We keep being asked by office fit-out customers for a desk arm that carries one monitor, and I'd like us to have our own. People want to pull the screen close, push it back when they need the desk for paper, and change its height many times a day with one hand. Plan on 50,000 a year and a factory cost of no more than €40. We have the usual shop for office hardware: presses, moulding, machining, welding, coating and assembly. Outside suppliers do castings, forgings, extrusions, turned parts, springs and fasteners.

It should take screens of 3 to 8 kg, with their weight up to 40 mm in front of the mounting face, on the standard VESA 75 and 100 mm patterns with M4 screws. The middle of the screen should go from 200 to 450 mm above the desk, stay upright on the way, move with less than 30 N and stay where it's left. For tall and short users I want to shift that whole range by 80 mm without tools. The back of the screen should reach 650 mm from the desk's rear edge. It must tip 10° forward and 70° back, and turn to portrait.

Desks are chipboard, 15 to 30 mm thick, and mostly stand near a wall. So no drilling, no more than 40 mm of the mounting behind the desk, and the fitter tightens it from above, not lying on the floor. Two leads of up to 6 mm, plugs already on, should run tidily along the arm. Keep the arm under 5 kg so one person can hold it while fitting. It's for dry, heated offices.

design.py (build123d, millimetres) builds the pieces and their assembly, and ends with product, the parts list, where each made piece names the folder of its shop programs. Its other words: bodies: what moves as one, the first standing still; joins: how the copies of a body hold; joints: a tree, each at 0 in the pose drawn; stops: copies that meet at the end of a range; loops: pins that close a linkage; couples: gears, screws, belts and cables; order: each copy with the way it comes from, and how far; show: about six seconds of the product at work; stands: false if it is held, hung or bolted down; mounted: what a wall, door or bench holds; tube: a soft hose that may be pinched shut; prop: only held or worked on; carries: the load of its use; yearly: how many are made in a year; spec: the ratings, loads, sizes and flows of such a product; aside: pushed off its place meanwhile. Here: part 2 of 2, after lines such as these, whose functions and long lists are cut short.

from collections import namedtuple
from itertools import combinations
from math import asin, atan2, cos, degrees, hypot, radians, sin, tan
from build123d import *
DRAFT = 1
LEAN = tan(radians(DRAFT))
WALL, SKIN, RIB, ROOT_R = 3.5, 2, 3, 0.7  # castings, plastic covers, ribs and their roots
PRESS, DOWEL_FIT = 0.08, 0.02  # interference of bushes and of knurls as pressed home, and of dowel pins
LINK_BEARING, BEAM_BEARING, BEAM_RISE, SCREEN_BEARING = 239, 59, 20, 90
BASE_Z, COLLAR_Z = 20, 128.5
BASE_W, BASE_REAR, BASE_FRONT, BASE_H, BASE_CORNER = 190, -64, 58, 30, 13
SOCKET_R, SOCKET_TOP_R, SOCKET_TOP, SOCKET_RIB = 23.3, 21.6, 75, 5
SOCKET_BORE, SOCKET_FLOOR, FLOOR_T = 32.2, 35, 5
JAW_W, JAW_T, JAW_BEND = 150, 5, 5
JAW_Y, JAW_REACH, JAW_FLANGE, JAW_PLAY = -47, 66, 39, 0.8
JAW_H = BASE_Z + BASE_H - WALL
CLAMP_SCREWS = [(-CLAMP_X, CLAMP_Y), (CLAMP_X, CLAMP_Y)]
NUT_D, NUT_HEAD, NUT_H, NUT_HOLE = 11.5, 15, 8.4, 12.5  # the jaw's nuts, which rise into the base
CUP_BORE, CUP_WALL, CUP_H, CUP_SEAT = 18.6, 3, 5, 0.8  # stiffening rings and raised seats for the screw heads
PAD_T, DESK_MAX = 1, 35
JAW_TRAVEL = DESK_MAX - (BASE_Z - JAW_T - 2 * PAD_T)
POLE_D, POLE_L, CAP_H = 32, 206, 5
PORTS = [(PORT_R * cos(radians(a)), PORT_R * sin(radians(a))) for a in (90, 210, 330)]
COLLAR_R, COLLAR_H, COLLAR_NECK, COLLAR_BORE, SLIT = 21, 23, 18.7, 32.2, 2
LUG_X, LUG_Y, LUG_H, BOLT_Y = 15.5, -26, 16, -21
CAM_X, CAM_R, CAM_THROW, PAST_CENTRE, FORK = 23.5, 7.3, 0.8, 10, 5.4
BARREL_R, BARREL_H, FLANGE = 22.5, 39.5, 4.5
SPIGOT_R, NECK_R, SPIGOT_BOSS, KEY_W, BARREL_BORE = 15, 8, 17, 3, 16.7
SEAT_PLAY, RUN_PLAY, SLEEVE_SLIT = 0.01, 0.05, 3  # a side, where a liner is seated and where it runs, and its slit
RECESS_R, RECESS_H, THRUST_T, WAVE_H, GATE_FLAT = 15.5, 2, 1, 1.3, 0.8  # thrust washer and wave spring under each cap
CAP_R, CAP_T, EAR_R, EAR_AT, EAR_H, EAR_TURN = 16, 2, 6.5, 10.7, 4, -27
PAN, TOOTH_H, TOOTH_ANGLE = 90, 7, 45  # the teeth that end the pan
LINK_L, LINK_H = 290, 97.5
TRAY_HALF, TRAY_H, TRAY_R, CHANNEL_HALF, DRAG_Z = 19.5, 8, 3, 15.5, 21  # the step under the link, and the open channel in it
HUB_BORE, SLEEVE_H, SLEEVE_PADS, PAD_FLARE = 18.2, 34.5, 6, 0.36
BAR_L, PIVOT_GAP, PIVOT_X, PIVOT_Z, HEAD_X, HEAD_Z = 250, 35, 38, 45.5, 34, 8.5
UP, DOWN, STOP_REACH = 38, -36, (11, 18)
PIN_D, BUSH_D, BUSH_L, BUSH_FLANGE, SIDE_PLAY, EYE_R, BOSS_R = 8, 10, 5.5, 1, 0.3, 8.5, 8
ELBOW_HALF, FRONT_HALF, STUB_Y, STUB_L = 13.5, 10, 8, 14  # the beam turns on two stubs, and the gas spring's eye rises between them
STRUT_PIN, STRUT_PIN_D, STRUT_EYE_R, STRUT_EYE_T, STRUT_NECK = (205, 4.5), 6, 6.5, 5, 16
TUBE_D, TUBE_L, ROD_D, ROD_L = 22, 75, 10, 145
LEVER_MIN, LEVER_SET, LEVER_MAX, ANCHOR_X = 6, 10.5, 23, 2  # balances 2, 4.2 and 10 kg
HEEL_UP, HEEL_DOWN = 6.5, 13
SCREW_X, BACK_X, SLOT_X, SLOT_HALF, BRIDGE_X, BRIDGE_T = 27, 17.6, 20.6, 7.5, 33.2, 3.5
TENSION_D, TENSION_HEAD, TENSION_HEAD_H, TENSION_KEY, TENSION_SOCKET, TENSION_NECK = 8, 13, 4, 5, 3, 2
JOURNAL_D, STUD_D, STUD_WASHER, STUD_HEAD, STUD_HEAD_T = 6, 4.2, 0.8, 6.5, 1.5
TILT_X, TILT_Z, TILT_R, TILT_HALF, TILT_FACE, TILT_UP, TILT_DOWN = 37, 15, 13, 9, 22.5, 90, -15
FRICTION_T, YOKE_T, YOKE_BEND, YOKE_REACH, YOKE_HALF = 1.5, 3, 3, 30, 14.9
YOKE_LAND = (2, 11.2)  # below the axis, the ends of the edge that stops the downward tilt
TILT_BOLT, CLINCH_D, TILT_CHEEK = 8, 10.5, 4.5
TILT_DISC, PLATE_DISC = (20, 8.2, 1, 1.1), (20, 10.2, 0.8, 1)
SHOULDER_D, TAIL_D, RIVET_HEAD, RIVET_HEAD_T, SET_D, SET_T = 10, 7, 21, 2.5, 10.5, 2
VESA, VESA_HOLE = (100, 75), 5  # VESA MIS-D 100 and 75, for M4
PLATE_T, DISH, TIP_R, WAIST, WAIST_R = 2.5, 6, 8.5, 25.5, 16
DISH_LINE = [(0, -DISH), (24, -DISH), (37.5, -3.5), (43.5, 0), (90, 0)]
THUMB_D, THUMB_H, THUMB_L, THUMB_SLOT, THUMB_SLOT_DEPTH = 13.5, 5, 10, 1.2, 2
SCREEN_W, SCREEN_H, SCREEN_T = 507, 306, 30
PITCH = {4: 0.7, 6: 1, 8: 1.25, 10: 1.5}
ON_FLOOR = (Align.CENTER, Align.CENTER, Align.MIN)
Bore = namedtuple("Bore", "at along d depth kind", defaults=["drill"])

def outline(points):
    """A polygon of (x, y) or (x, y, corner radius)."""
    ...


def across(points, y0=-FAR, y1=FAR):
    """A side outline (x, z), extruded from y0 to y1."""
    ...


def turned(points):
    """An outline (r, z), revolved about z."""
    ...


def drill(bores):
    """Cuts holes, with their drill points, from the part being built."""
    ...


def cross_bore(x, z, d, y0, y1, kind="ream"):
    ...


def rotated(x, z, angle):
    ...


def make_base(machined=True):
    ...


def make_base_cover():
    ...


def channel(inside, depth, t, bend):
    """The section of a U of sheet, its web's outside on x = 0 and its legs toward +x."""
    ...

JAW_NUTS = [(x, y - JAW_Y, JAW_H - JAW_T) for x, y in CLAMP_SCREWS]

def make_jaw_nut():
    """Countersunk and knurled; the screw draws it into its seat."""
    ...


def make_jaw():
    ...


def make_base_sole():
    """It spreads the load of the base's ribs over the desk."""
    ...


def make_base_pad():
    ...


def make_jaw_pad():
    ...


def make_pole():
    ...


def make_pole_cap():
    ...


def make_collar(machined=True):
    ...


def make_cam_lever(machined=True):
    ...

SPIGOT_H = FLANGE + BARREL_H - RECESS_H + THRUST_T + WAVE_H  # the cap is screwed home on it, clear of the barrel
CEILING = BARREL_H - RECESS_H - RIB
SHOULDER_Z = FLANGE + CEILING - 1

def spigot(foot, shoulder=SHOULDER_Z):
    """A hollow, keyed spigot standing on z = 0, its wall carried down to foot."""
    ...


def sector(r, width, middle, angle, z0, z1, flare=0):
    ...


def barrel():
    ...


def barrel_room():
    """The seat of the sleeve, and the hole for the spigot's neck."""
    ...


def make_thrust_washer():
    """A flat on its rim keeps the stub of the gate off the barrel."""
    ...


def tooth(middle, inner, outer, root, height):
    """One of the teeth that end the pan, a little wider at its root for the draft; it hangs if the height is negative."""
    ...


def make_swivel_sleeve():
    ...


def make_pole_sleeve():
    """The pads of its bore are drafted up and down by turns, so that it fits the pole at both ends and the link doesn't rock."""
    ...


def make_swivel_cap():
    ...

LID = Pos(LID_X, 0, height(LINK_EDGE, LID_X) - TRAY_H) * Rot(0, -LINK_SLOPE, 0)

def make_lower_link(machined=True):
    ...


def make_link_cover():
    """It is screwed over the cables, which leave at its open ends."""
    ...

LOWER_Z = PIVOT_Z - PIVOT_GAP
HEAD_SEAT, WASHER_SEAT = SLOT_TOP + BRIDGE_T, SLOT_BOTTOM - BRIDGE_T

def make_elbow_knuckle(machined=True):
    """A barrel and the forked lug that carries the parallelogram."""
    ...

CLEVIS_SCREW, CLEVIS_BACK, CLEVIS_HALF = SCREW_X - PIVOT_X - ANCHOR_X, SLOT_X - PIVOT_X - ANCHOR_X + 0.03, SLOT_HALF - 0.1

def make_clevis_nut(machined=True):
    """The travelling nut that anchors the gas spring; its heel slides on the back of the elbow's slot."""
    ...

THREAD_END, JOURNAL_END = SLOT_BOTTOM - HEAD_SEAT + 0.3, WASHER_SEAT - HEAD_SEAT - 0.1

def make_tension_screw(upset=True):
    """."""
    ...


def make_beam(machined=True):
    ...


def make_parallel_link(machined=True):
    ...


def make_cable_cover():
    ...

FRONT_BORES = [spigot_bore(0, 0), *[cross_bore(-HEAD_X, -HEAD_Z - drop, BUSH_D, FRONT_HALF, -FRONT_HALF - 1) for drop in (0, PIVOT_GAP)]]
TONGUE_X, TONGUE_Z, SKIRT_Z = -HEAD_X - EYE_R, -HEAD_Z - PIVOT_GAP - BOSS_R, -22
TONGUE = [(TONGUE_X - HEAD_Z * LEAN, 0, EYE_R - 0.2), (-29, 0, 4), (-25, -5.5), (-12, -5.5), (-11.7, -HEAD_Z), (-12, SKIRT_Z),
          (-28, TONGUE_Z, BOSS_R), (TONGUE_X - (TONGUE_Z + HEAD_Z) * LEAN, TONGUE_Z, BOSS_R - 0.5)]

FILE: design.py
def make_front_knuckle(machined=True):
    shoulder = SHOULDER_Z - TOOTH_H
    post, hollow = spigot(SKIRT_Z - 1, shoulder)
    post -= across([(-20, SKIRT_Z), (-12, SKIRT_Z), (8, -HEAD_Z), (20, -HEAD_Z), (20, -30), (-20, -30)])  # a gusset to the tongue
    rim = BARREL_R - RIB
    with BuildPart() as knuckle:
        add(turned([(0, -HEAD_Z), (BARREL_R, -HEAD_Z), (BARREL_R - 0.1, -HEAD_Z / 2),
                    (BARREL_R - 0.5, -HEAD_Z / 2), (BARREL_R - 0.6, 0), (0, 0)]))
        add(sector((rim + SPIGOT_R) / 2, rim - SPIGOT_R - 1.4, 0, 250, -WALL, -HEAD_Z, 0.3), mode=Mode.SUBTRACT)
        add([post, across(TONGUE, -FRONT_HALF, FRONT_HALF)])
        add([tooth(side * (PAN + TOOTH_ANGLE), NECK_R - 1, SPIGOT_R - 1.6, shoulder, TOOTH_H) for side in (1, -1)])
        add([hollow, sector(rim - 0.7, RIB, 180, 44, -6, 0, 0.3)], mode=Mode.SUBTRACT)
        for side in (-1, 1):  # pockets between the pivot bosses
            with BuildSketch(Plane.XZ.offset(side * FRONT_HALF)):
                add(outline([(-38.5, -17.5, 2), (-29, -17.5, 3), (-25.5, -11.5, 1.5), (-17.5, -11.5, 1.5), (-17.5, SKIRT_Z, 3), (-24.3, -35.8, 2), (-38.3, -35.3, 2)]))
            extrude(amount=side * (SKIN - FRONT_HALF), taper=3, mode=Mode.SUBTRACT)
        if machined:
            drill(FRONT_BORES)
    return knuckle.part


def make_pivot_bush():
    """Its bore closes by the interference as it is pressed in, and is moulded so much wider."""
    bore, seat = (PIN_D + PRESS) / 2 + RUN_PLAY, (BUSH_D + PRESS) / 2
    return turned([(bore, BUSH_FLANGE), (BOSS_R, BUSH_FLANGE), (BOSS_R, 0), (seat, 0), (seat, 0.4 - BUSH_L), (seat - 0.2, -BUSH_L), (bore, -BUSH_L)])


# ---- Head

TILT_LUG = [(TILT_FACE - 2, 0), (TILT_FACE + 2, 0), (TILT_X + TILT_R, TILT_Z - TILT_R + 1, TILT_R - 0.8),
            (TILT_X + TILT_R, TILT_Z + TILT_R, TILT_R - 0.8), (TILT_FACE - 2, TILT_Z + TILT_R)]
YOKE_INNER = TILT_HALF + FRICTION_T
SWIVEL_BORES = [cross_bore(TILT_X, TILT_Z, TILT_BOLT + 0.1, YOKE_INNER, -YOKE_INNER - 1, "drill")]


def make_swivel_body(machined=True):
    with BuildPart() as body:
        add(barrel())
        with BuildSketch():  # the face on which the yoke stops
            with Locations((TILT_FACE + TILT_Z * LEAN, 0)):
                RectangleRounded(TILT_FACE - RECESS_R, 2 * (YOKE_INNER + YOKE_T + 0.3), 1.5, align=(Align.MAX, Align.CENTER))
        extrude(amount=BARREL_H - 1, taper=DRAFT)
        add(across(TILT_LUG, -TILT_HALF, TILT_HALF))
        with BuildPart(mode=Mode.SUBTRACT):  # the lug is cored from above and below, and its friction faces are whole
            with BuildSketch(Plane.XY.offset(TILT_Z + WALL / 2)), Locations((TILT_FACE + 1.5, 0)):
                RectangleRounded(3 * TILT_R, 2 * (TILT_HALF - TILT_CHEEK), 1, align=(Align.MIN, Align.CENTER))
            extrude(amount=TILT_Z, taper=-2 * DRAFT)
            mirror(about=Plane.XY.offset(TILT_Z))
            with Locations(Plane.XZ * Pos(TILT_X, TILT_Z)):
                Cylinder(TILT_BOLT / 2 + WALL, 2 * TILT_HALF, mode=Mode.SUBTRACT)
        with Locations(Plane.XZ * Pos(TILT_X, TILT_Z)):  # hubs for the friction washers
            Cylinder(SHOULDER_D / 2, 2 * (YOKE_INNER - 0.4))
        add(barrel_room(), mode=Mode.SUBTRACT)
        add(tooth(0, NECK_R + 0.5, SPIGOT_R - 1, CEILING, -TOOTH_H))
        if machined:
            drill(SWIVEL_BORES)
    return body.part


def make_friction_washer():
    """."""
    return ring(2 * TILT_R, SHOULDER_D + 0.3, FRICTION_T)


YOKE_BACK, YOKE_BOLT, YOKE_RIVET = YOKE_REACH + YOKE_T, TILT_BOLT + 0.2, TAIL_D + 0.1
LAND_TOP, LAND_FOOT = (rotated(TILT_FACE - TILT_X + drop * LEAN, -drop, -TILT_DOWN) for drop in YOKE_LAND)
YOKE_EAR = [(23.5, YOKE_HALF), (LAND_TOP[0], 12, 12), LAND_TOP, (*LAND_FOOT, 2), (23.5, -YOKE_HALF)]


def make_tilt_yoke():
    """."""
    with BuildPart() as yoke:
        with BuildSketch(), Locations(Pos(YOKE_BACK, 0) * Rot(0, 0, 180)):
            add(outline(channel(2 * YOKE_INNER, 2 * YOKE_REACH, YOKE_T, YOKE_BEND)))
        extrude(amount=YOKE_HALF + 1, both=True)
        add(across([(YOKE_BACK + 1, YOKE_HALF), *YOKE_EAR, (YOKE_BACK + 1, -YOKE_HALF)]), mode=Mode.INTERSECT)
        with Locations(Plane.XZ):
            Hole(YOKE_BOLT / 2)
            Cylinder(CLINCH_D / 2, YOKE_REACH, align=(Align.CENTER, Align.CENTER, Align.MAX), mode=Mode.SUBTRACT)
        with Locations(Plane.YZ.offset(YOKE_BACK)):
            Hole(YOKE_RIVET / 2, 2 * YOKE_T)
    return yoke.part


SHOULDER_L = FRICTION_T + PLATE_T + 2 * PLATE_DISC[-1]


def make_plate_rivet(upset=True):
    """Its shoulder carries the screen plate, its tail is upset inside the yoke."""
    head, tail, end = SHOULDER_L + RIVET_HEAD_T, TAIL_D / 2, -YOKE_T - SET_T
    foot = [(tail, -YOKE_T), (SET_D / 2, -YOKE_T), (SET_D / 2, end), (0, end)]
    if not upset:
        end = -YOKE_T - SET_T * (SET_D / TAIL_D) ** 2
        foot = [(tail, end), (0, end)]
    return turned([(0, head), (RIVET_HEAD / 2, head, 0.6), (RIVET_HEAD / 2, SHOULDER_L), (SHOULDER_D / 2, SHOULDER_L), (SHOULDER_D / 2, 0), (tail, 0), *foot])


def corners(square):
    return [(x * square / 2, y * square / 2) for x, y in ((1, 1), (-1, 1), (-1, -1), (1, -1))]


PLATE_HOLES = [(SHOULDER_D + 0.2, (0, 0))] + [(VESA_HOLE, at) for square in VESA for at in corners(square)]


def cross(grown=0):
    """The plate's four arms, round about the outer holes."""
    hole = Vector(VESA[0] / 2, VESA[0] / 2)
    flank = hole - Vector(WAIST, 0)
    angle = atan2(flank.Y, flank.X) - asin(TIP_R / flank.length)
    radius = TIP_R + grown
    x, y, _ = hole + Vector(rotated(radius * tan((radians(135) - angle) / 2), -radius, degrees(angle)))
    arm = [(WAIST + grown / sin(angle), 0, WAIST_R - grown), (x, y, radius - 0.1), (y, x, radius - 0.1)]
    return [(*rotated(x, y, 90 * k), r) for k in range(4) for x, y, r in arm]


def dished_disc():
    with BuildPart() as disc:
        with BuildSketch(Plane.XZ):
            with BuildLine() as line:
                FilletPolyline(*DISH_LINE, radius=8)
                offset(amount=PLATE_T, side=Side.RIGHT)
            make_face()
        revolve(axis=Axis.Z)
    return disc.part


def make_screen_plate():
    with BuildPart() as plate:
        add(dished_disc())
        with BuildSketch():
            add(outline(cross()))
            for d, at in PLATE_HOLES:
                with Locations(at):
                    Circle(d / 2, mode=Mode.SUBTRACT)
        extrude(amount=2 * DISH, both=True, mode=Mode.INTERSECT)
    return plate.part


def make_thumb_screw():
    with BuildPart() as screw:
        add(turned([(0, THUMB_H), (THUMB_D / 2, THUMB_H, 0.8), (THUMB_D / 2, 0, 0.4), (2, 0), (2, -THUMB_L), (0, -THUMB_L)]))
        with Locations((0, 0, THUMB_H - THUMB_SLOT_DEPTH)):
            Box(2 * THUMB_D, THUMB_SLOT, THUMB_H, align=ON_FLOOR, mode=Mode.SUBTRACT)
    return screw.part


# ---- Bought parts

def ring(outside, bore, height):
    return turned([(bore / 2, 0), (outside / 2, 0), (outside / 2, height), (bore / 2, height)])


def disc_spring(outside, bore, thickness, height):
    return turned([(outside / 2, 0), (outside / 2, thickness), (bore / 2, height), (bore / 2, height - thickness)])


def dowel(d, length, tapped=0):
    """tapped: the thread in its top end, by which it is drawn out of a blind hole."""
    r, c = d / 2, d / 10
    top = [(tapped / 2, length), (tapped / 2, length - 1.5 * tapped), (0, length - 1.5 * tapped)] if tapped else [(0, length)]
    return turned([(0, 0), (r - c, 0), (r, c), (r, length - c), (r - c, length), *top])


def socket_screw(d, length, head, key):
    """head: its outline (r, z), from the axis on top to the shank."""
    with BuildPart() as screw:
        add(turned([*head, (d / 2, 0.6 - length), (d / 2 - 0.6, -length), (0, -length)]))
        with BuildSketch(Plane.XY.offset(head[0][1])):
            RegularPolygon(key / 2, 6, major_radius=False)
        extrude(amount=-0.35 * d, mode=Mode.SUBTRACT)
    return screw.part


def button_screw(d, length, key):
    r, h = 0.875 * d, 0.55 * d
    return socket_screw(d, length, [(0, h), (0.4 * r, h), (0.85 * r, 0.6 * h, 0.7 * d), (r, 0.15 * h), (r, 0), (d / 2, 0)], key)


def strut_end(radius, length):
    """An eye on the origin, and the tube or rod that follows it along x."""
    with BuildPart() as end:
        with BuildSketch(Plane.XZ):
            SlotCenterPoint((STRUT_NECK / 2, 0), (0, 0), 2 * STRUT_EYE_R)
            with Locations((STRUT_NECK, 0)):
                Rectangle(STRUT_NECK, STRUT_NECK, align=(Align.MIN, Align.CENTER), mode=Mode.SUBTRACT)
            Circle(STRUT_PIN_D / 2 + 0.05, mode=Mode.SUBTRACT)
        extrude(amount=STRUT_EYE_T / 2, both=True)
        with Locations(Plane.YZ.offset(STRUT_NECK)):
            Cylinder(radius, length, align=ON_FLOOR)
    return end.part


def gas_tube():
    with BuildPart() as tube:
        add(strut_end(TUBE_D / 2, TUBE_L))
        fillet(tube.edges().filter_by(GeomType.CIRCLE).group_by(SortBy.RADIUS)[-1], 2)
        with Locations(Plane.YZ.offset(STRUT_NECK + 5)):
            Cylinder(ROD_D / 2 + 0.05, TUBE_L, align=ON_FLOOR, mode=Mode.SUBTRACT)
    return tube.part


def eye_bolt():
    with BuildPart() as bolt:
        Cylinder(4, 5)
        with Locations(Plane.YZ):
            Cylinder(2, 50, align=ON_FLOOR)
        Hole(2)
    return bolt.part


def monitor():
    """The screen that the arm holds, with a VESA 100 face."""
    with BuildPart() as screen:
        with BuildSketch():
            RectangleRounded(SCREEN_W, SCREEN_H, 10)
        extrude(amount=SCREEN_T)
        fillet(screen.edges().group_by(Axis.Z)[0], 9)
        drill([Bore((x, y, 0), (0, 0, 1), 4, THUMB_L) for x, y in corners(VESA[0])])
    return screen.part


# ---- Places

COLLAR = Pos(0, 0, COLLAR_Z)
LINK = Pos(0, 0, COLLAR_Z + COLLAR_H / 2 + FLANGE) * Rot(0, 0, LINK_BEARING)
SPIGOT = LINK * Pos(LINK_L, 0, LINK_H)
ELBOW = SPIGOT * Pos(0, 0, FLANGE) * Rot(0, 0, BEAM_BEARING - LINK_BEARING)
BEAM, PARALLEL = (ELBOW * Pos(PIVOT_X, 0, z) * Rot(0, -BEAM_RISE, 0) for z in (PIVOT_Z, LOWER_Z))
FRONT = BEAM * Pos(BAR_L, 0, 0) * Rot(0, BEAM_RISE, 0) * Pos(HEAD_X, 0, HEAD_Z)
SWIVEL = FRONT * Pos(0, 0, FLANGE) * Rot(0, 0, SCREEN_BEARING - BEAM_BEARING)
YOKE = SWIVEL * Pos(TILT_X, 0, TILT_Z)
RIVET = YOKE * Pos(YOKE_BACK, 0, 0) * Rot(0, 90, 0) * Rot(0, 0, 90)
PLATE = RIVET * Pos(0, 0, FRICTION_T + PLATE_T + DISH)

ANCHOR = ELBOW * Pos(PIVOT_X + ANCHOR_X, 0, PIVOT_Z - LEVER_SET)
STRUT = BEAM * Pos(STRUT_PIN[0], 0, STRUT_PIN[1])
PIVOTS = [BEAM, PARALLEL, BEAM * Pos(BAR_L, 0, 0), PARALLEL * Pos(BAR_L, 0, 0)]
SIDEWAYS, OVER = Rot(-90, 0, 0), Rot(180, 0, 0)
UPWARD, DOWNWARD = (0, 0, 1), (0, 0, -1)
PUSH = (STRUT.position - ANCHOR.position).normalized()


def at(place, x=0, y=0, z=0):
    return tuple((place * Pos(x, y, z)).position)


def way(place, x, y, z):
    return tuple(Vector(at(place, x, y, z)) - place.position)


def both_sides(place, y):
    """Two places on the y axis, their z pointing outward."""
    return [place * Pos(0, side * y, 0) * Rot(-90 * side, 0, 0) for side in (1, -1)]


if __name__ == "__main__":
    bush, pin, stub = make_pivot_bush(), dowel(PIN_D, 40, 5), dowel(PIN_D, STUB_L, 4)
    swivel_sleeve, swivel_cap, thrust, wave = make_swivel_sleeve(), make_swivel_cap(), make_thrust_washer(), ring(30, 22, WAVE_H)
    friction, thumb_screw, jaw_nut = make_friction_washer(), make_thumb_screw(), make_jaw_nut()
    pole_screw = socket_screw(6, 25, [(0, 6), (4.4, 6), (5, 5.4), (5, 0), (3, 0)], 5)
    clamp_screw = socket_screw(8, 30, [(0, 4.4), (2.9, 4.4), (6, 3, 4), (6.8, 1.5), (8.9, 1.5, 0.8), (8.9, 0), (4, 0)], 5)
    swivel_screw, tilt_disc, plate_disc = button_screw(10, 20, 6), disc_spring(*TILT_DISC), disc_spring(*PLATE_DISC)
    knurled_nut = turned([(2, 0), (4, 0), (4, 6), (8, 6), (8, 9.5), (2, 9.5)])
    locknut = turned([(4, -1.4), ((CLINCH_D + PRESS) / 2, -1.4), ((CLINCH_D + PRESS) / 2, 0), (6.35, 0), (6.35, 6), (5.5, 7), (4, 7)])
    lever_rivet = turned([(0, 2.4), (2.6, 2.1, 3), (3.5, 0), (2, 0), (2, -LUG_H), (3.5, -LUG_H), (2.6, -LUG_H - 2.1, 3), (0, -LUG_H - 2.4)])
    halves, yoke_side = (ELBOW_HALF, ELBOW_HALF, FRONT_HALF, FRONT_HALF), YOKE_INNER + YOKE_T
    disc_t, pair = TILT_DISC[2], sum(TILT_DISC[2:])
    stack = both_sides(YOKE, yoke_side + pair)[1]  # two nested pairs of disc springs, rim to rim
    assembly = Compound(children=[
        Pos(0, 0, BASE_Z) * make_base(),  # Base-1
        Pos(0, 0, BASE_Z + BASE_H) * make_base_cover(),  # Base cover-1
        Pos(0, 0, BASE_Z) * make_base_sole(),  # Base sole-1
        Pos(0, 0, BASE_Z - PAD_T) * make_base_pad(),  # Base pad-1
        Pos(0, JAW_Y, 0) * make_jaw(),  # Jaw-1
        *[Pos(x, y + JAW_Y, z) * jaw_nut for x, y, z in JAW_NUTS],  # Jaw nut
        Pos(0, JAW_Y, JAW_T) * make_jaw_pad(),  # Jaw pad-1
        *[Pos(x, y, BASE_Z + BASE_H + CUP_SEAT) * clamp_screw for x, y in CLAMP_SCREWS],  # Clamp screw
        Pos(0, 0, BASE_Z + SOCKET_FLOOR) * make_pole(),  # Pole-1
        *[Pos(x, y, BASE_Z + SOCKET_FLOOR - FLOOR_T) * OVER * pole_screw for x, y in PORTS],  # Pole screw
        Pos(0, 0, BASE_Z + SOCKET_FLOOR + POLE_L) * make_pole_cap(),  # Pole cap-1
        COLLAR * make_collar(),  # Collar-1
        COLLAR * make_cam_lever(),  # Cam lever-1
        COLLAR * Pos(CAM_X, BOLT_Y, 0) * Rot(0, 0, 180) * eye_bolt(),  # Eye bolt-1
        COLLAR * Pos(CAM_X, BOLT_Y, LUG_H / 2) * lever_rivet,  # Lever rivet-1
        COLLAR * Pos(-LUG_X, BOLT_Y, 0) * Rot(0, -90, 0) * knurled_nut,  # Knurled nut-1
        LINK * make_lower_link(),  # Lower link-1
        LINK * LID * make_link_cover(),  # Link cover-1
        LINK * LID * OVER * button_screw(4, 10, 2.5),  # Cover screw-1
        LINK * Pos(0, 0, -FLANGE) * make_pole_sleeve(),  # Pole sleeve-1
        LINK * Pos(0, HUB_BORE - SEAT_PLAY - (DRAG_Z - 2.4) * LEAN + 4, DRAG_Z) * SIDEWAYS * socket_screw(6, 4, [(0, 0), (3, 0)], 3),  # Drag screw-1
        *[place * swivel_sleeve for place in (ELBOW * Pos(0, 0, -FLANGE), FRONT)],  # Swivel sleeve
        *[place * Pos(0, 0, SPIGOT_H - WAVE_H - THRUST_T) * thrust for place in (SPIGOT, FRONT)],  # Thrust washer
        *[place * Pos(0, 0, SPIGOT_H - WAVE_H) * wave for place in (SPIGOT, FRONT)],  # Wave washer
        *[place * Pos(0, 0, SPIGOT_H) * swivel_cap for place in (SPIGOT, FRONT)],  # Swivel cap
        *[place * Pos(0, 0, SPIGOT_H + CAP_T) * swivel_screw for place in (SPIGOT, FRONT)],  # Swivel screw
        ELBOW * make_elbow_knuckle(),  # Elbow knuckle-1
        ELBOW * Pos(SCREW_X, 0, HEAD_SEAT) * make_tension_screw(),  # Tension screw-1
        ELBOW * Pos(SCREW_X, 0, HEAD_SEAT + JOURNAL_END - STUD_WASHER) * ring(9, 4.3, STUD_WASHER),  # Tension washer-1
        ANCHOR * make_clevis_nut(),  # Clevis nut-1
        ANCHOR * Pos(0, -7, 0) * SIDEWAYS * dowel(STRUT_PIN_D, 14),  # Anchor pin-1
        Plane(ANCHOR.position, PUSH, PUSH.cross(Vector(way(ELBOW, 0, 1, 0)))).location * strut_end(ROD_D / 2, ROD_L - STRUT_NECK),  # Gas spring rod-1
        Plane(STRUT.position, -PUSH, PUSH.cross(Vector(way(ELBOW, 0, 1, 0)))).location * gas_tube(),  # Gas spring tube-1
        STRUT * Pos(0, -8, 0) * SIDEWAYS * dowel(STRUT_PIN_D, 16, 4),  # Strut pin-1
        BEAM * make_beam(),  # Beam-1
        PARALLEL * make_parallel_link(),  # Parallel link-1
        PARALLEL * make_cable_cover(),  # Cable cover-1
        FRONT * make_front_knuckle(),  # Front knuckle-1
        *[place * bush for pivot, half in zip(PIVOTS, halves) for place in both_sides(pivot, half)],  # Pivot bush
        *[BEAM * Pos(0, y, 0) * SIDEWAYS * stub for y in (STUB_Y, -STUB_Y - STUB_L)],  # Stub pin
        *[PIVOTS[k] * Pos(0, y, 0) * SIDEWAYS * pin for k, y in ((1, -20), (3, -17.5))],  # Pivot pin
        PIVOTS[2] * Pos(0, -16, 0) * SIDEWAYS * dowel(PIN_D, 32, 5),  # Short pivot pin-1
        SWIVEL * make_swivel_body(),  # Swivel body-1
        YOKE * make_tilt_yoke(),  # Tilt yoke-1
        *[place * friction for place in both_sides(YOKE, TILT_HALF) + [RIVET]],  # Friction washer
        stack * Pos(0, 0, pair) * button_screw(TILT_BOLT, 40, 5),  # Tilt bolt-1
        *[stack * turn * Pos(0, 0, z) * tilt_disc for turn in (OVER, Rot()) for z in (0, disc_t)],  # Spring washer
        YOKE * Pos(0, yoke_side, 0) * SIDEWAYS * locknut,  # Locknut-1
        RIVET * make_plate_rivet(),  # Plate rivet-1
        *[RIVET * place * plate_disc for place in (Pos(0, 0, FRICTION_T + PLATE_T), Pos(0, 0, SHOULDER_L) * OVER)],  # Plate spring
        PLATE * make_screen_plate(),  # Screen plate-1
        *[PLATE * Pos(x, y, -PLATE_T) * OVER * thumb_screw for x, y in corners(VESA[0])],  # Thumb screw
        PLATE * monitor(),  # Monitor-1
    ])


def made(name, material, finish, **more):
    return name, {"folder": name.lower().replace(" ", "_"), "material": material, "finish": finish, **more}


def copies(name, *numbers):
    return [f"{name}-{n}" for n in numbers]


def put(names, direction, travel):
    return {"put": names if isinstance(names, list) else [names], "from": direction, "travel": travel}


def joint(name, kind, on, moves, place, axis, **more):
    return {"name": name, "type": kind, "on": on, "moves": moves, "at": at(place), "axis": axis, **more}


def thread(d, start, end, male=False):
    return [{"male": male, "d": d, "pitch": PITCH[d], "from": start, "to": end}]


CAST, BLACK, SILVER, PLASTIC = "aluminium A380", "#262628 paint", "#d2d4d6 paint", "#262628 plastic"
WIRE, OXIDE = "cold-heading steel C10C", "blackened steel"
GAS_SPRING = "gas spring 10/22 with friction piston, 1100 N, rising 15%, friction 80 N, stroke 35, extended 221, eyes 6.1"
LEFT, RIGHT, AHEAD, BEHIND = (way(ELBOW, x, y, 0) for x, y in ((0, 1), (0, -1), (1, 0), (-1, 0)))
BELOW_BEAM, EAST, WEST, NORTH, SOUTH = way(BEAM, 0, 0, -1), (1, 0, 0), (-1, 0, 0), (0, 1, 0), (0, -1, 0)
BELOW_LINK = way(LINK * LID, 0, 0, -1)
LIFT, TURN = [DOWN - BEAM_RISE, UP - BEAM_RISE], SCREEN_BEARING - BEAM_BEARING
ADJUST = [LEVER_MIN - LEVER_SET, LEVER_MAX - LEVER_SET]
CAP_STACK = "Thrust washer", "Wave washer", "Swivel cap", "Swivel screw"
LEVER_OPEN, UNSCREWED = 210, THUMB_L / PITCH[4] * 360

product = {
    "name": "Gas spring monitor arm",
    "yearly": 50000,
    "pieces": {
        **dict([made(name, CAST, BLACK) for name in ("Base", "Collar", "Elbow knuckle", "Front knuckle", "Parallel link")]
               + [made(name, CAST, SILVER) for name in ("Lower link", "Beam", "Swivel body")]
               + [made(name, "ABS", PLASTIC) for name in ("Base cover", "Cable cover")]
               + [made(name, "acetal (POM)", PLASTIC) for name in ("Pole sleeve", "Swivel sleeve", "Pivot bush", "Thrust washer")]
               + [made(name, "zinc", BLACK) for name in ("Cam lever", "Swivel cap")]
               + [made(name, "structural steel S355", BLACK) for name in ("Jaw", "Tilt yoke", "Screen plate")]  # S355MC, the grade for bending
               + [made(name, "rubber", "black rubber") for name in ("Base pad", "Jaw pad")]
               + [made("Pole", "aluminium 6063-T6", "aluminium"), made("Pole cap", "TPE", PLASTIC),
                  made("Friction washer", "PA6-GF30", PLASTIC), made("Link cover", "ABS", SILVER), made("Base sole", "mild steel S235", "zinc steel"),
                  made("Tension screw", WIRE, OXIDE, set=True, threads=thread(TENSION_D, (0, 0, -TENSION_NECK), (0, 0, THREAD_END), True)),
                  made("Plate rivet", WIRE, OXIDE, set=True), made("Jaw nut", WIRE, OXIDE, threads=thread(8, (0, 0, NUT_H), (0, 0, 0))),
                  made("Thumb screw", WIRE, OXIDE, threads=thread(4, (0, 0, -1), (0, 0, -THUMB_L), True)),
                  made("Clevis nut", "alloy steel 42CrMo4", OXIDE, threads=thread(TENSION_D, *[(CLEVIS_SCREW, 0, z) for z in (HEEL_UP, -HEEL_DOWN)]))]),
        "Clamp screw": {"bought": "flanged button screw ISO 7380-2 M8x30", "material": "steel", "finish": OXIDE,
                        "threads": thread(8, (0, 0, 0), (0, 0, -30), True)},
        "Pole screw": {"bought": "ISO4762 M6x25"},
        "Eye bolt": {"bought": "eye bolt M4x50, eye 8 x 5, bore 4", "material": "steel", "finish": OXIDE, "threads": thread(4, (30, 0, 0), (50, 0, 0), True)},
        "Lever rivet": {"bought": "RIVET 4x16", "finish": OXIDE},
        "Knurled nut": {"bought": "high knurled nut DIN 466 M4", "material": "steel", "finish": OXIDE, "threads": thread(4, (0, 0, 0), (0, 0, 9.5))},
        "Drag screw": {"bought": "set screw ISO 4026 M6x4 with locking patch", "material": "steel", "finish": OXIDE,
                       "threads": thread(6, (0, 0, 0), (0, 0, -4), True)},  # flush in the hub's wall, which gives it four turns of thread
        "Swivel screw": {"bought": "button screw ISO 7380 M10x20 with locking patch", "material": "steel", "finish": OXIDE,
                         "threads": thread(10, (0, 0, 0), (0, 0, -20), True)},
        "Cover screw": {"bought": "ISO7380 M4x10", "finish": OXIDE},
        "Tension washer": {"bought": "ISO7089 M4"},
        "Anchor pin": {"bought": "ISO2338 6x14"},
        **{name: {"bought": f"hardened pull-out dowel pin {size}, tapped at one end", "material": "steel", "finish": "steel"}
           for name, size in (("Strut pin", "6x16"), ("Stub pin", "8x14"), ("Pivot pin", "8x40"), ("Short pivot pin", "8x32"))},
        "Wave washer": {"bought": "wave spring 30x22x0.5, 3 waves, free height 2.3, 190 N at 1.3", "material": "spring steel", "finish": OXIDE, "grams": 1.3},
        "Plate spring": {"bought": "disc spring DIN 2093 20x10.2x0.8, free height 1.35, 650 N at 1.0", "material": "spring steel", "finish": OXIDE},
        "Spring washer": {"bought": "disc spring DIN 2093 20x8.2x1, free height 1.55, 1400 N at 1.1", "material": "spring steel", "finish": OXIDE},
        "Tilt bolt": {"bought": "ISO7380 M8x40", "finish": OXIDE},
        "Locknut": {"bought": "self-clinching locknut M8, knurled shank for a 10.5 hole", "material": "steel", "finish": OXIDE, "threads": thread(8, (0, 0, 7), (0, 0, -1.4))},
        "Gas spring tube": {"bought": GAS_SPRING, "material": "steel", "finish": BLACK, "grams": 100},
        "Gas spring rod": {"bought": GAS_SPRING, "material": "steel", "finish": OXIDE, "grams": 85},
        "Monitor": {"bought": "22 inch monitor, VESA 100", "prop": True, "material": "ABS", "finish": "#e4e4e4 plastic", "grams": 4200,
                    "threads": [t for x, y in corners(VESA[0]) for t in thread(4, (x, y, 0), (x, y, THUMB_L))]},
    },
    "bodies": {
        "frame": ["Base-1"],
        "jaw": ["Jaw-1", "Jaw pad-1", *copies("Jaw nut", 1, 2)],
        "left screw": ["Clamp screw-1"],
        "right screw": ["Clamp screw-2"],
        "collar": ["Collar-1", "Eye bolt-1", "Lever rivet-1", "Knurled nut-1"],
        "lever": ["Cam lever-1"],
        "lower link": ["Lower link-1", "Link cover-1", "Cover screw-1", "Pole sleeve-1", "Drag screw-1",
                       "Thrust washer-1", "Wave washer-1", "Swivel cap-1", "Swivel screw-1"],
        # Swivel sleeves, thrust washers and friction washers are free to turn with either neighbour
        "elbow knuckle": ["Elbow knuckle-1", "Swivel sleeve-1", *copies("Pivot bush", 1, 2, 3, 4)],
        "tension screw": ["Tension screw-1", "Tension washer-1"],
        "clevis": ["Clevis nut-1", "Anchor pin-1"],
        "beam": ["Beam-1", *copies("Stub pin", 1, 2), "Short pivot pin-1", "Strut pin-1"],
        "parallel link": ["Parallel link-1", "Cable cover-1", *copies("Pivot pin", 1, 2)],
        "tube": ["Gas spring tube-1"],
        "rod": ["Gas spring rod-1"],
        "front knuckle": ["Front knuckle-1", "Thrust washer-2", "Wave washer-2", "Swivel cap-2", "Swivel screw-2", *copies("Pivot bush", 5, 6, 7, 8)],
        "swivel body": ["Swivel body-1", "Swivel sleeve-2", *copies("Friction washer", 1, 2)],
        "yoke": ["Tilt yoke-1", "Tilt bolt-1", *copies("Spring washer", 1, 2, 3, 4), "Locknut-1", "Plate rivet-1", "Friction washer-3", "Plate spring-2"],
        "plate": ["Screen plate-1", "Plate spring-1"],
        **{f"thumb screw {n}": copies("Thumb screw", n) for n in range(1, 5)},
        "screen": ["Monitor-1"],
    },
    "joins": [
        ["Base sole-1", "Base-1", "glue"], ["Base pad-1", "Base sole-1", "glue"], ["Jaw pad-1", "Jaw-1", "glue"],
        ["Cable cover-1", "Parallel link-1", "snap"],
        ["Plate rivet-1", "Tilt yoke-1", "stake"], ["Tension screw-1", "Tension washer-1", "stake"],
        ["Base cover-1", "Base-1", "rests"],  # its pegs locate it; it slides up the socket to bare the clamp screws
        *[[a, b, "press"] for a, b in (
            ("Pole cap-1", "Pole-1"), ("Jaw nut-1", "Jaw-1"), ("Jaw nut-2", "Jaw-1"), ("Locknut-1", "Tilt yoke-1"),
            ("Anchor pin-1", "Clevis nut-1"), ("Strut pin-1", "Beam-1"), ("Stub pin-1", "Beam-1"), ("Stub pin-2", "Beam-1"),
            ("Short pivot pin-1", "Beam-1"), ("Pivot pin-1", "Parallel link-1"), ("Pivot pin-2", "Parallel link-1"))],
        *[[f"Pivot bush-{n}", "Elbow knuckle-1" if n <= 4 else "Front knuckle-1", "press"] for n in range(1, 9)],
    ],
    "joints": [
        joint("clamp", "slide", "frame", "jaw", Pos(0, JAW_Y, JAW_H), DOWNWARD, range=[0, JAW_TRAVEL], comes_out=True),
        *[joint(name, "hinge", "frame", name, Pos(x, y, BASE_Z + BASE_H), UPWARD, range=[0, JAW_TRAVEL / PITCH[8] * 360])
          for name, (x, y) in zip(("left screw", "right screw"), CLAMP_SCREWS)],
        joint("height", "slide", "frame", "collar", COLLAR, UPWARD, range=[BASE_Z + SOCKET_TOP + COLLAR_H / 2 - COLLAR_Z, 80],
              comes_out=True, after={"lever": 120}, holds_by=["Collar-1", "Pole-1"]),
        joint("lever", "hinge", "collar", "lever", COLLAR * Pos(CAM_X, BOLT_Y, 0), UPWARD, range=[0, LEVER_OPEN], holds_by=["Cam lever-1", "Collar-1"]),
        # The drag screw squeezes the slit sleeve onto the pole
        joint("swing", "hinge", "collar", "lower link", LINK, UPWARD, lifts_off=True, holds_by=["Pole sleeve-1", "Pole-1"]),
        joint("elbow", "hinge", "lower link", "elbow knuckle", ELBOW, UPWARD, holds_by=["Thrust washer-1", "Elbow knuckle-1"]),
        # The gas spring balances the load; its friction piston and the pivots hold what is left. The beam goes all the way down
        # at any turn of the elbow that takes it off the lower link
        joint("lift", "hinge", "elbow knuckle", "beam", BEAM, RIGHT, range=LIFT, after={"elbow": 180}, holds_by=["Gas spring rod-1", "Gas spring tube-1"]),
        joint("parallel", "hinge", "elbow knuckle", "parallel link", PARALLEL, RIGHT),
        joint("level", "hinge", "beam", "front knuckle", PIVOTS[2], RIGHT),
        joint("strut swing", "hinge", "beam", "tube", STRUT, RIGHT),
        joint("strut stroke", "slide", "tube", "rod", ANCHOR, tuple(PUSH)),
        joint("tension", "hinge", "elbow knuckle", "tension screw", ELBOW * Pos(SCREW_X, 0, HEAD_SEAT), UPWARD, range=[mm / PITCH[TENSION_D] * 360 for mm in ADJUST]),
        joint("leverage", "slide", "elbow knuckle", "clevis", ANCHOR, DOWNWARD, range=ADJUST),
        joint("pan", "hinge", "front knuckle", "swivel body", SWIVEL, UPWARD, range=[-PAN - TURN, PAN - TURN], holds_by=["Thrust washer-2", "Swivel body-1"]),
        joint("tilt", "hinge", "swivel body", "yoke", YOKE, EAST, range=[TILT_DOWN, TILT_UP], holds_by=["Friction washer-1", "Tilt yoke-1"]),
        joint("rotate", "hinge", "yoke", "plate", RIVET, NORTH, holds_by=["Friction washer-3", "Screen plate-1"]),
        *[joint(f"thumb screw {n}", "screw", "screen", f"thumb screw {n}", PLATE * Pos(x, y, 0), SOUTH, pitch=PITCH[4], range=[0, UNSCREWED], comes_out=True)
          for n, (x, y) in enumerate(corners(VESA[0]), 1)],
        joint("screen", "slide", "plate", "screen", PLATE, NORTH, range=[0, 30], comes_out=True, after={f"thumb screw {n}": UNSCREWED for n in range(1, 5)}),
    ],
    "loops": [{"between": ["parallel link", "front knuckle"], "at": at(PIVOTS[3]), "axis": RIGHT},
              {"between": ["rod", "clevis"], "at": at(ANCHOR), "axis": RIGHT}],

    # Nothing links the two clamp screws: a hand turns them by turns
    "couples": [{"follows": "clamp", "drive": "left screw", "ratio": PITCH[8] / 360, "between": ["Jaw nut-1", "Clamp screw-1"]},
                {"follows": "right screw", "drive": "clamp", "ratio": 360 / PITCH[8], "between": ["Clamp screw-2", "Jaw nut-2"]},
                {"follows": "leverage", "drive": "tension", "ratio": PITCH[TENSION_D] / 360, "between": ["Clevis nut-1", "Tension screw-1"]}],
    "stops": [{"joint": name, "at": value, "between": pair} for name, values, pair in (
        ("lift", LIFT[:1], ["Beam-1", "Elbow knuckle-1"]), ("lift", LIFT[1:], ["Parallel link-1", "Elbow knuckle-1"]),
        ("leverage", ADJUST, ["Clevis nut-1", "Elbow knuckle-1"]), ("tilt", (TILT_DOWN, TILT_UP), ["Tilt yoke-1", "Swivel body-1"]),
        ("pan", (-PAN - TURN, PAN - TURN), ["Front knuckle-1", "Swivel body-1"]), ("lever", [0], ["Cam lever-1", "Collar-1"])) for value in values],
    "order": [
        {"put": ["Base-1"]}, put("Pole-1", UPWARD, 50), put(copies("Pole screw", 1, 2, 3), DOWNWARD, 60),
        put("Base sole-1", DOWNWARD, 10), put("Base pad-1", DOWNWARD, 10),
        {"group": "jaw", "steps": [{"put": ["Jaw-1"]}, {"put": copies("Jaw nut", 1, 2), "path": [(0, 0, -12), (0, 50, 0)]}, put("Jaw pad-1", UPWARD, 10)]},
        put("@jaw", DOWNWARD, 40),
        put(copies("Clamp screw", 1, 2), UPWARD, 40), put("Base cover-1", UPWARD, POLE_L + 20), put("Pole cap-1", UPWARD, 15),
        {"group": "collar", "steps": [{"put": ["Cam lever-1"]}, put("Eye bolt-1", NORTH, 20), put("Lever rivet-1", UPWARD, 25),
                                      put("Collar-1", WEST, 60), put("Knurled nut-1", WEST, 20)]},
        put("@collar", UPWARD, 160),
        {"group": "lower link", "steps": [{"put": ["Lower link-1"]}, put("Pole sleeve-1", DOWNWARD, 40), put("Link cover-1", BELOW_LINK, 20),
                                          put("Cover screw-1", BELOW_LINK, 20), put("Drag screw-1", way(LINK, 0, 1, 0), 15)]},
        put("@lower link", UPWARD, 140), put("Swivel sleeve-1", UPWARD, 50),
        {"group": "upper link", "steps": [
            {"put": ["Clevis nut-1"]}, put(["Gas spring rod-1", "Gas spring tube-1"], tuple(PUSH), 20), put("Anchor pin-1", LEFT, 20),
            {"group": "elbow", "steps": [{"put": ["Elbow knuckle-1"]}, put(copies("Pivot bush", 1, 3), LEFT, 10), put(copies("Pivot bush", 2, 4), RIGHT, 10)]},
            put("@elbow", BEHIND, 40), put("Tension screw-1", UPWARD, 60), put("Tension washer-1", DOWNWARD, 15),
            # The near stub waits in the slot until the beam is on, and is pressed home through the far bore.
            # A fixture holds the gas spring short while it is pinned
            put("Stub pin-2", RIGHT, 20), {**put("Beam-1", way(BEAM, 0, 0, 1), 70), "aside": {"Stub pin-2": way(ELBOW, 0, STUB_Y + 1, 0)}},
            put("Stub pin-1", LEFT, 30), put("Strut pin-1", LEFT, 40),
            {"group": "front", "steps": [{"put": ["Front knuckle-1"]}, put(copies("Pivot bush", 5, 7), LEFT, 10), put(copies("Pivot bush", 6, 8), RIGHT, 10)]},
            put("@front", AHEAD, 40), put("Short pivot pin-1", LEFT, 50),
            put("Parallel link-1", BELOW_BEAM, 60), put(copies("Pivot pin", 1, 2), LEFT, 50), put("Cable cover-1", BELOW_BEAM, 50)]},
        put("@upper link", UPWARD, 60), *[put(f"{name}-1", UPWARD, 30) for name in CAP_STACK], put("Swivel sleeve-2", UPWARD, 50),
        {"group": "head", "steps": [
            {"put": ["Swivel body-1"]}, put("Friction washer-1", WEST, 10), put("Friction washer-2", EAST, 10),
            {"group": "plate", "steps": [{"put": ["Plate rivet-1"]}, put("Plate spring-2", SOUTH, 15), put("Plate spring-1", SOUTH, 15), put("Screen plate-1", SOUTH, 20),
                                         put("Friction washer-3", SOUTH, 15), put("Tilt yoke-1", SOUTH, 15), put("Locknut-1", WEST, 15)]},
            put("@plate", NORTH, 40), *[put(name, EAST, 15) for name in copies("Spring washer", 2, 1, 3, 4)], put("Tilt bolt-1", EAST, 50)]},
        put("@head", UPWARD, 60), *[put(f"{name}-2", UPWARD, 30) for name in CAP_STACK],
        put(copies("Thumb screw", 1, 2, 3, 4), SOUTH, 12), put("Monitor-1", NORTH, 30),
    ],
    "show": [{"move": {"swing": -89, "elbow": 100, "pan": -11}, "seconds": 1.5}, {"move": {"lift": -42}, "seconds": 1},
             {"move": {"lift": LIFT[1], "tilt": 20}, "seconds": 1.3}, {"move": {"rotate": 90, "tilt": 0}, "seconds": 1},
             {"move": {"swing": 0, "elbow": 0, "pan": 0, "lift": 0, "rotate": 0}, "seconds": 1.6}],
    "carries": [{"on": ["Screen plate-1"], "newtons": 88}],
    "stands": False,
    "mounted": ["Base pad-1", "Base-1"],  # the desk is squeezed between the base pad and the jaw pad
    "spec": {"mates": [["Screen plate-1", "VESA 100"], ["Screen plate-1", "VESA 75"]]},
}
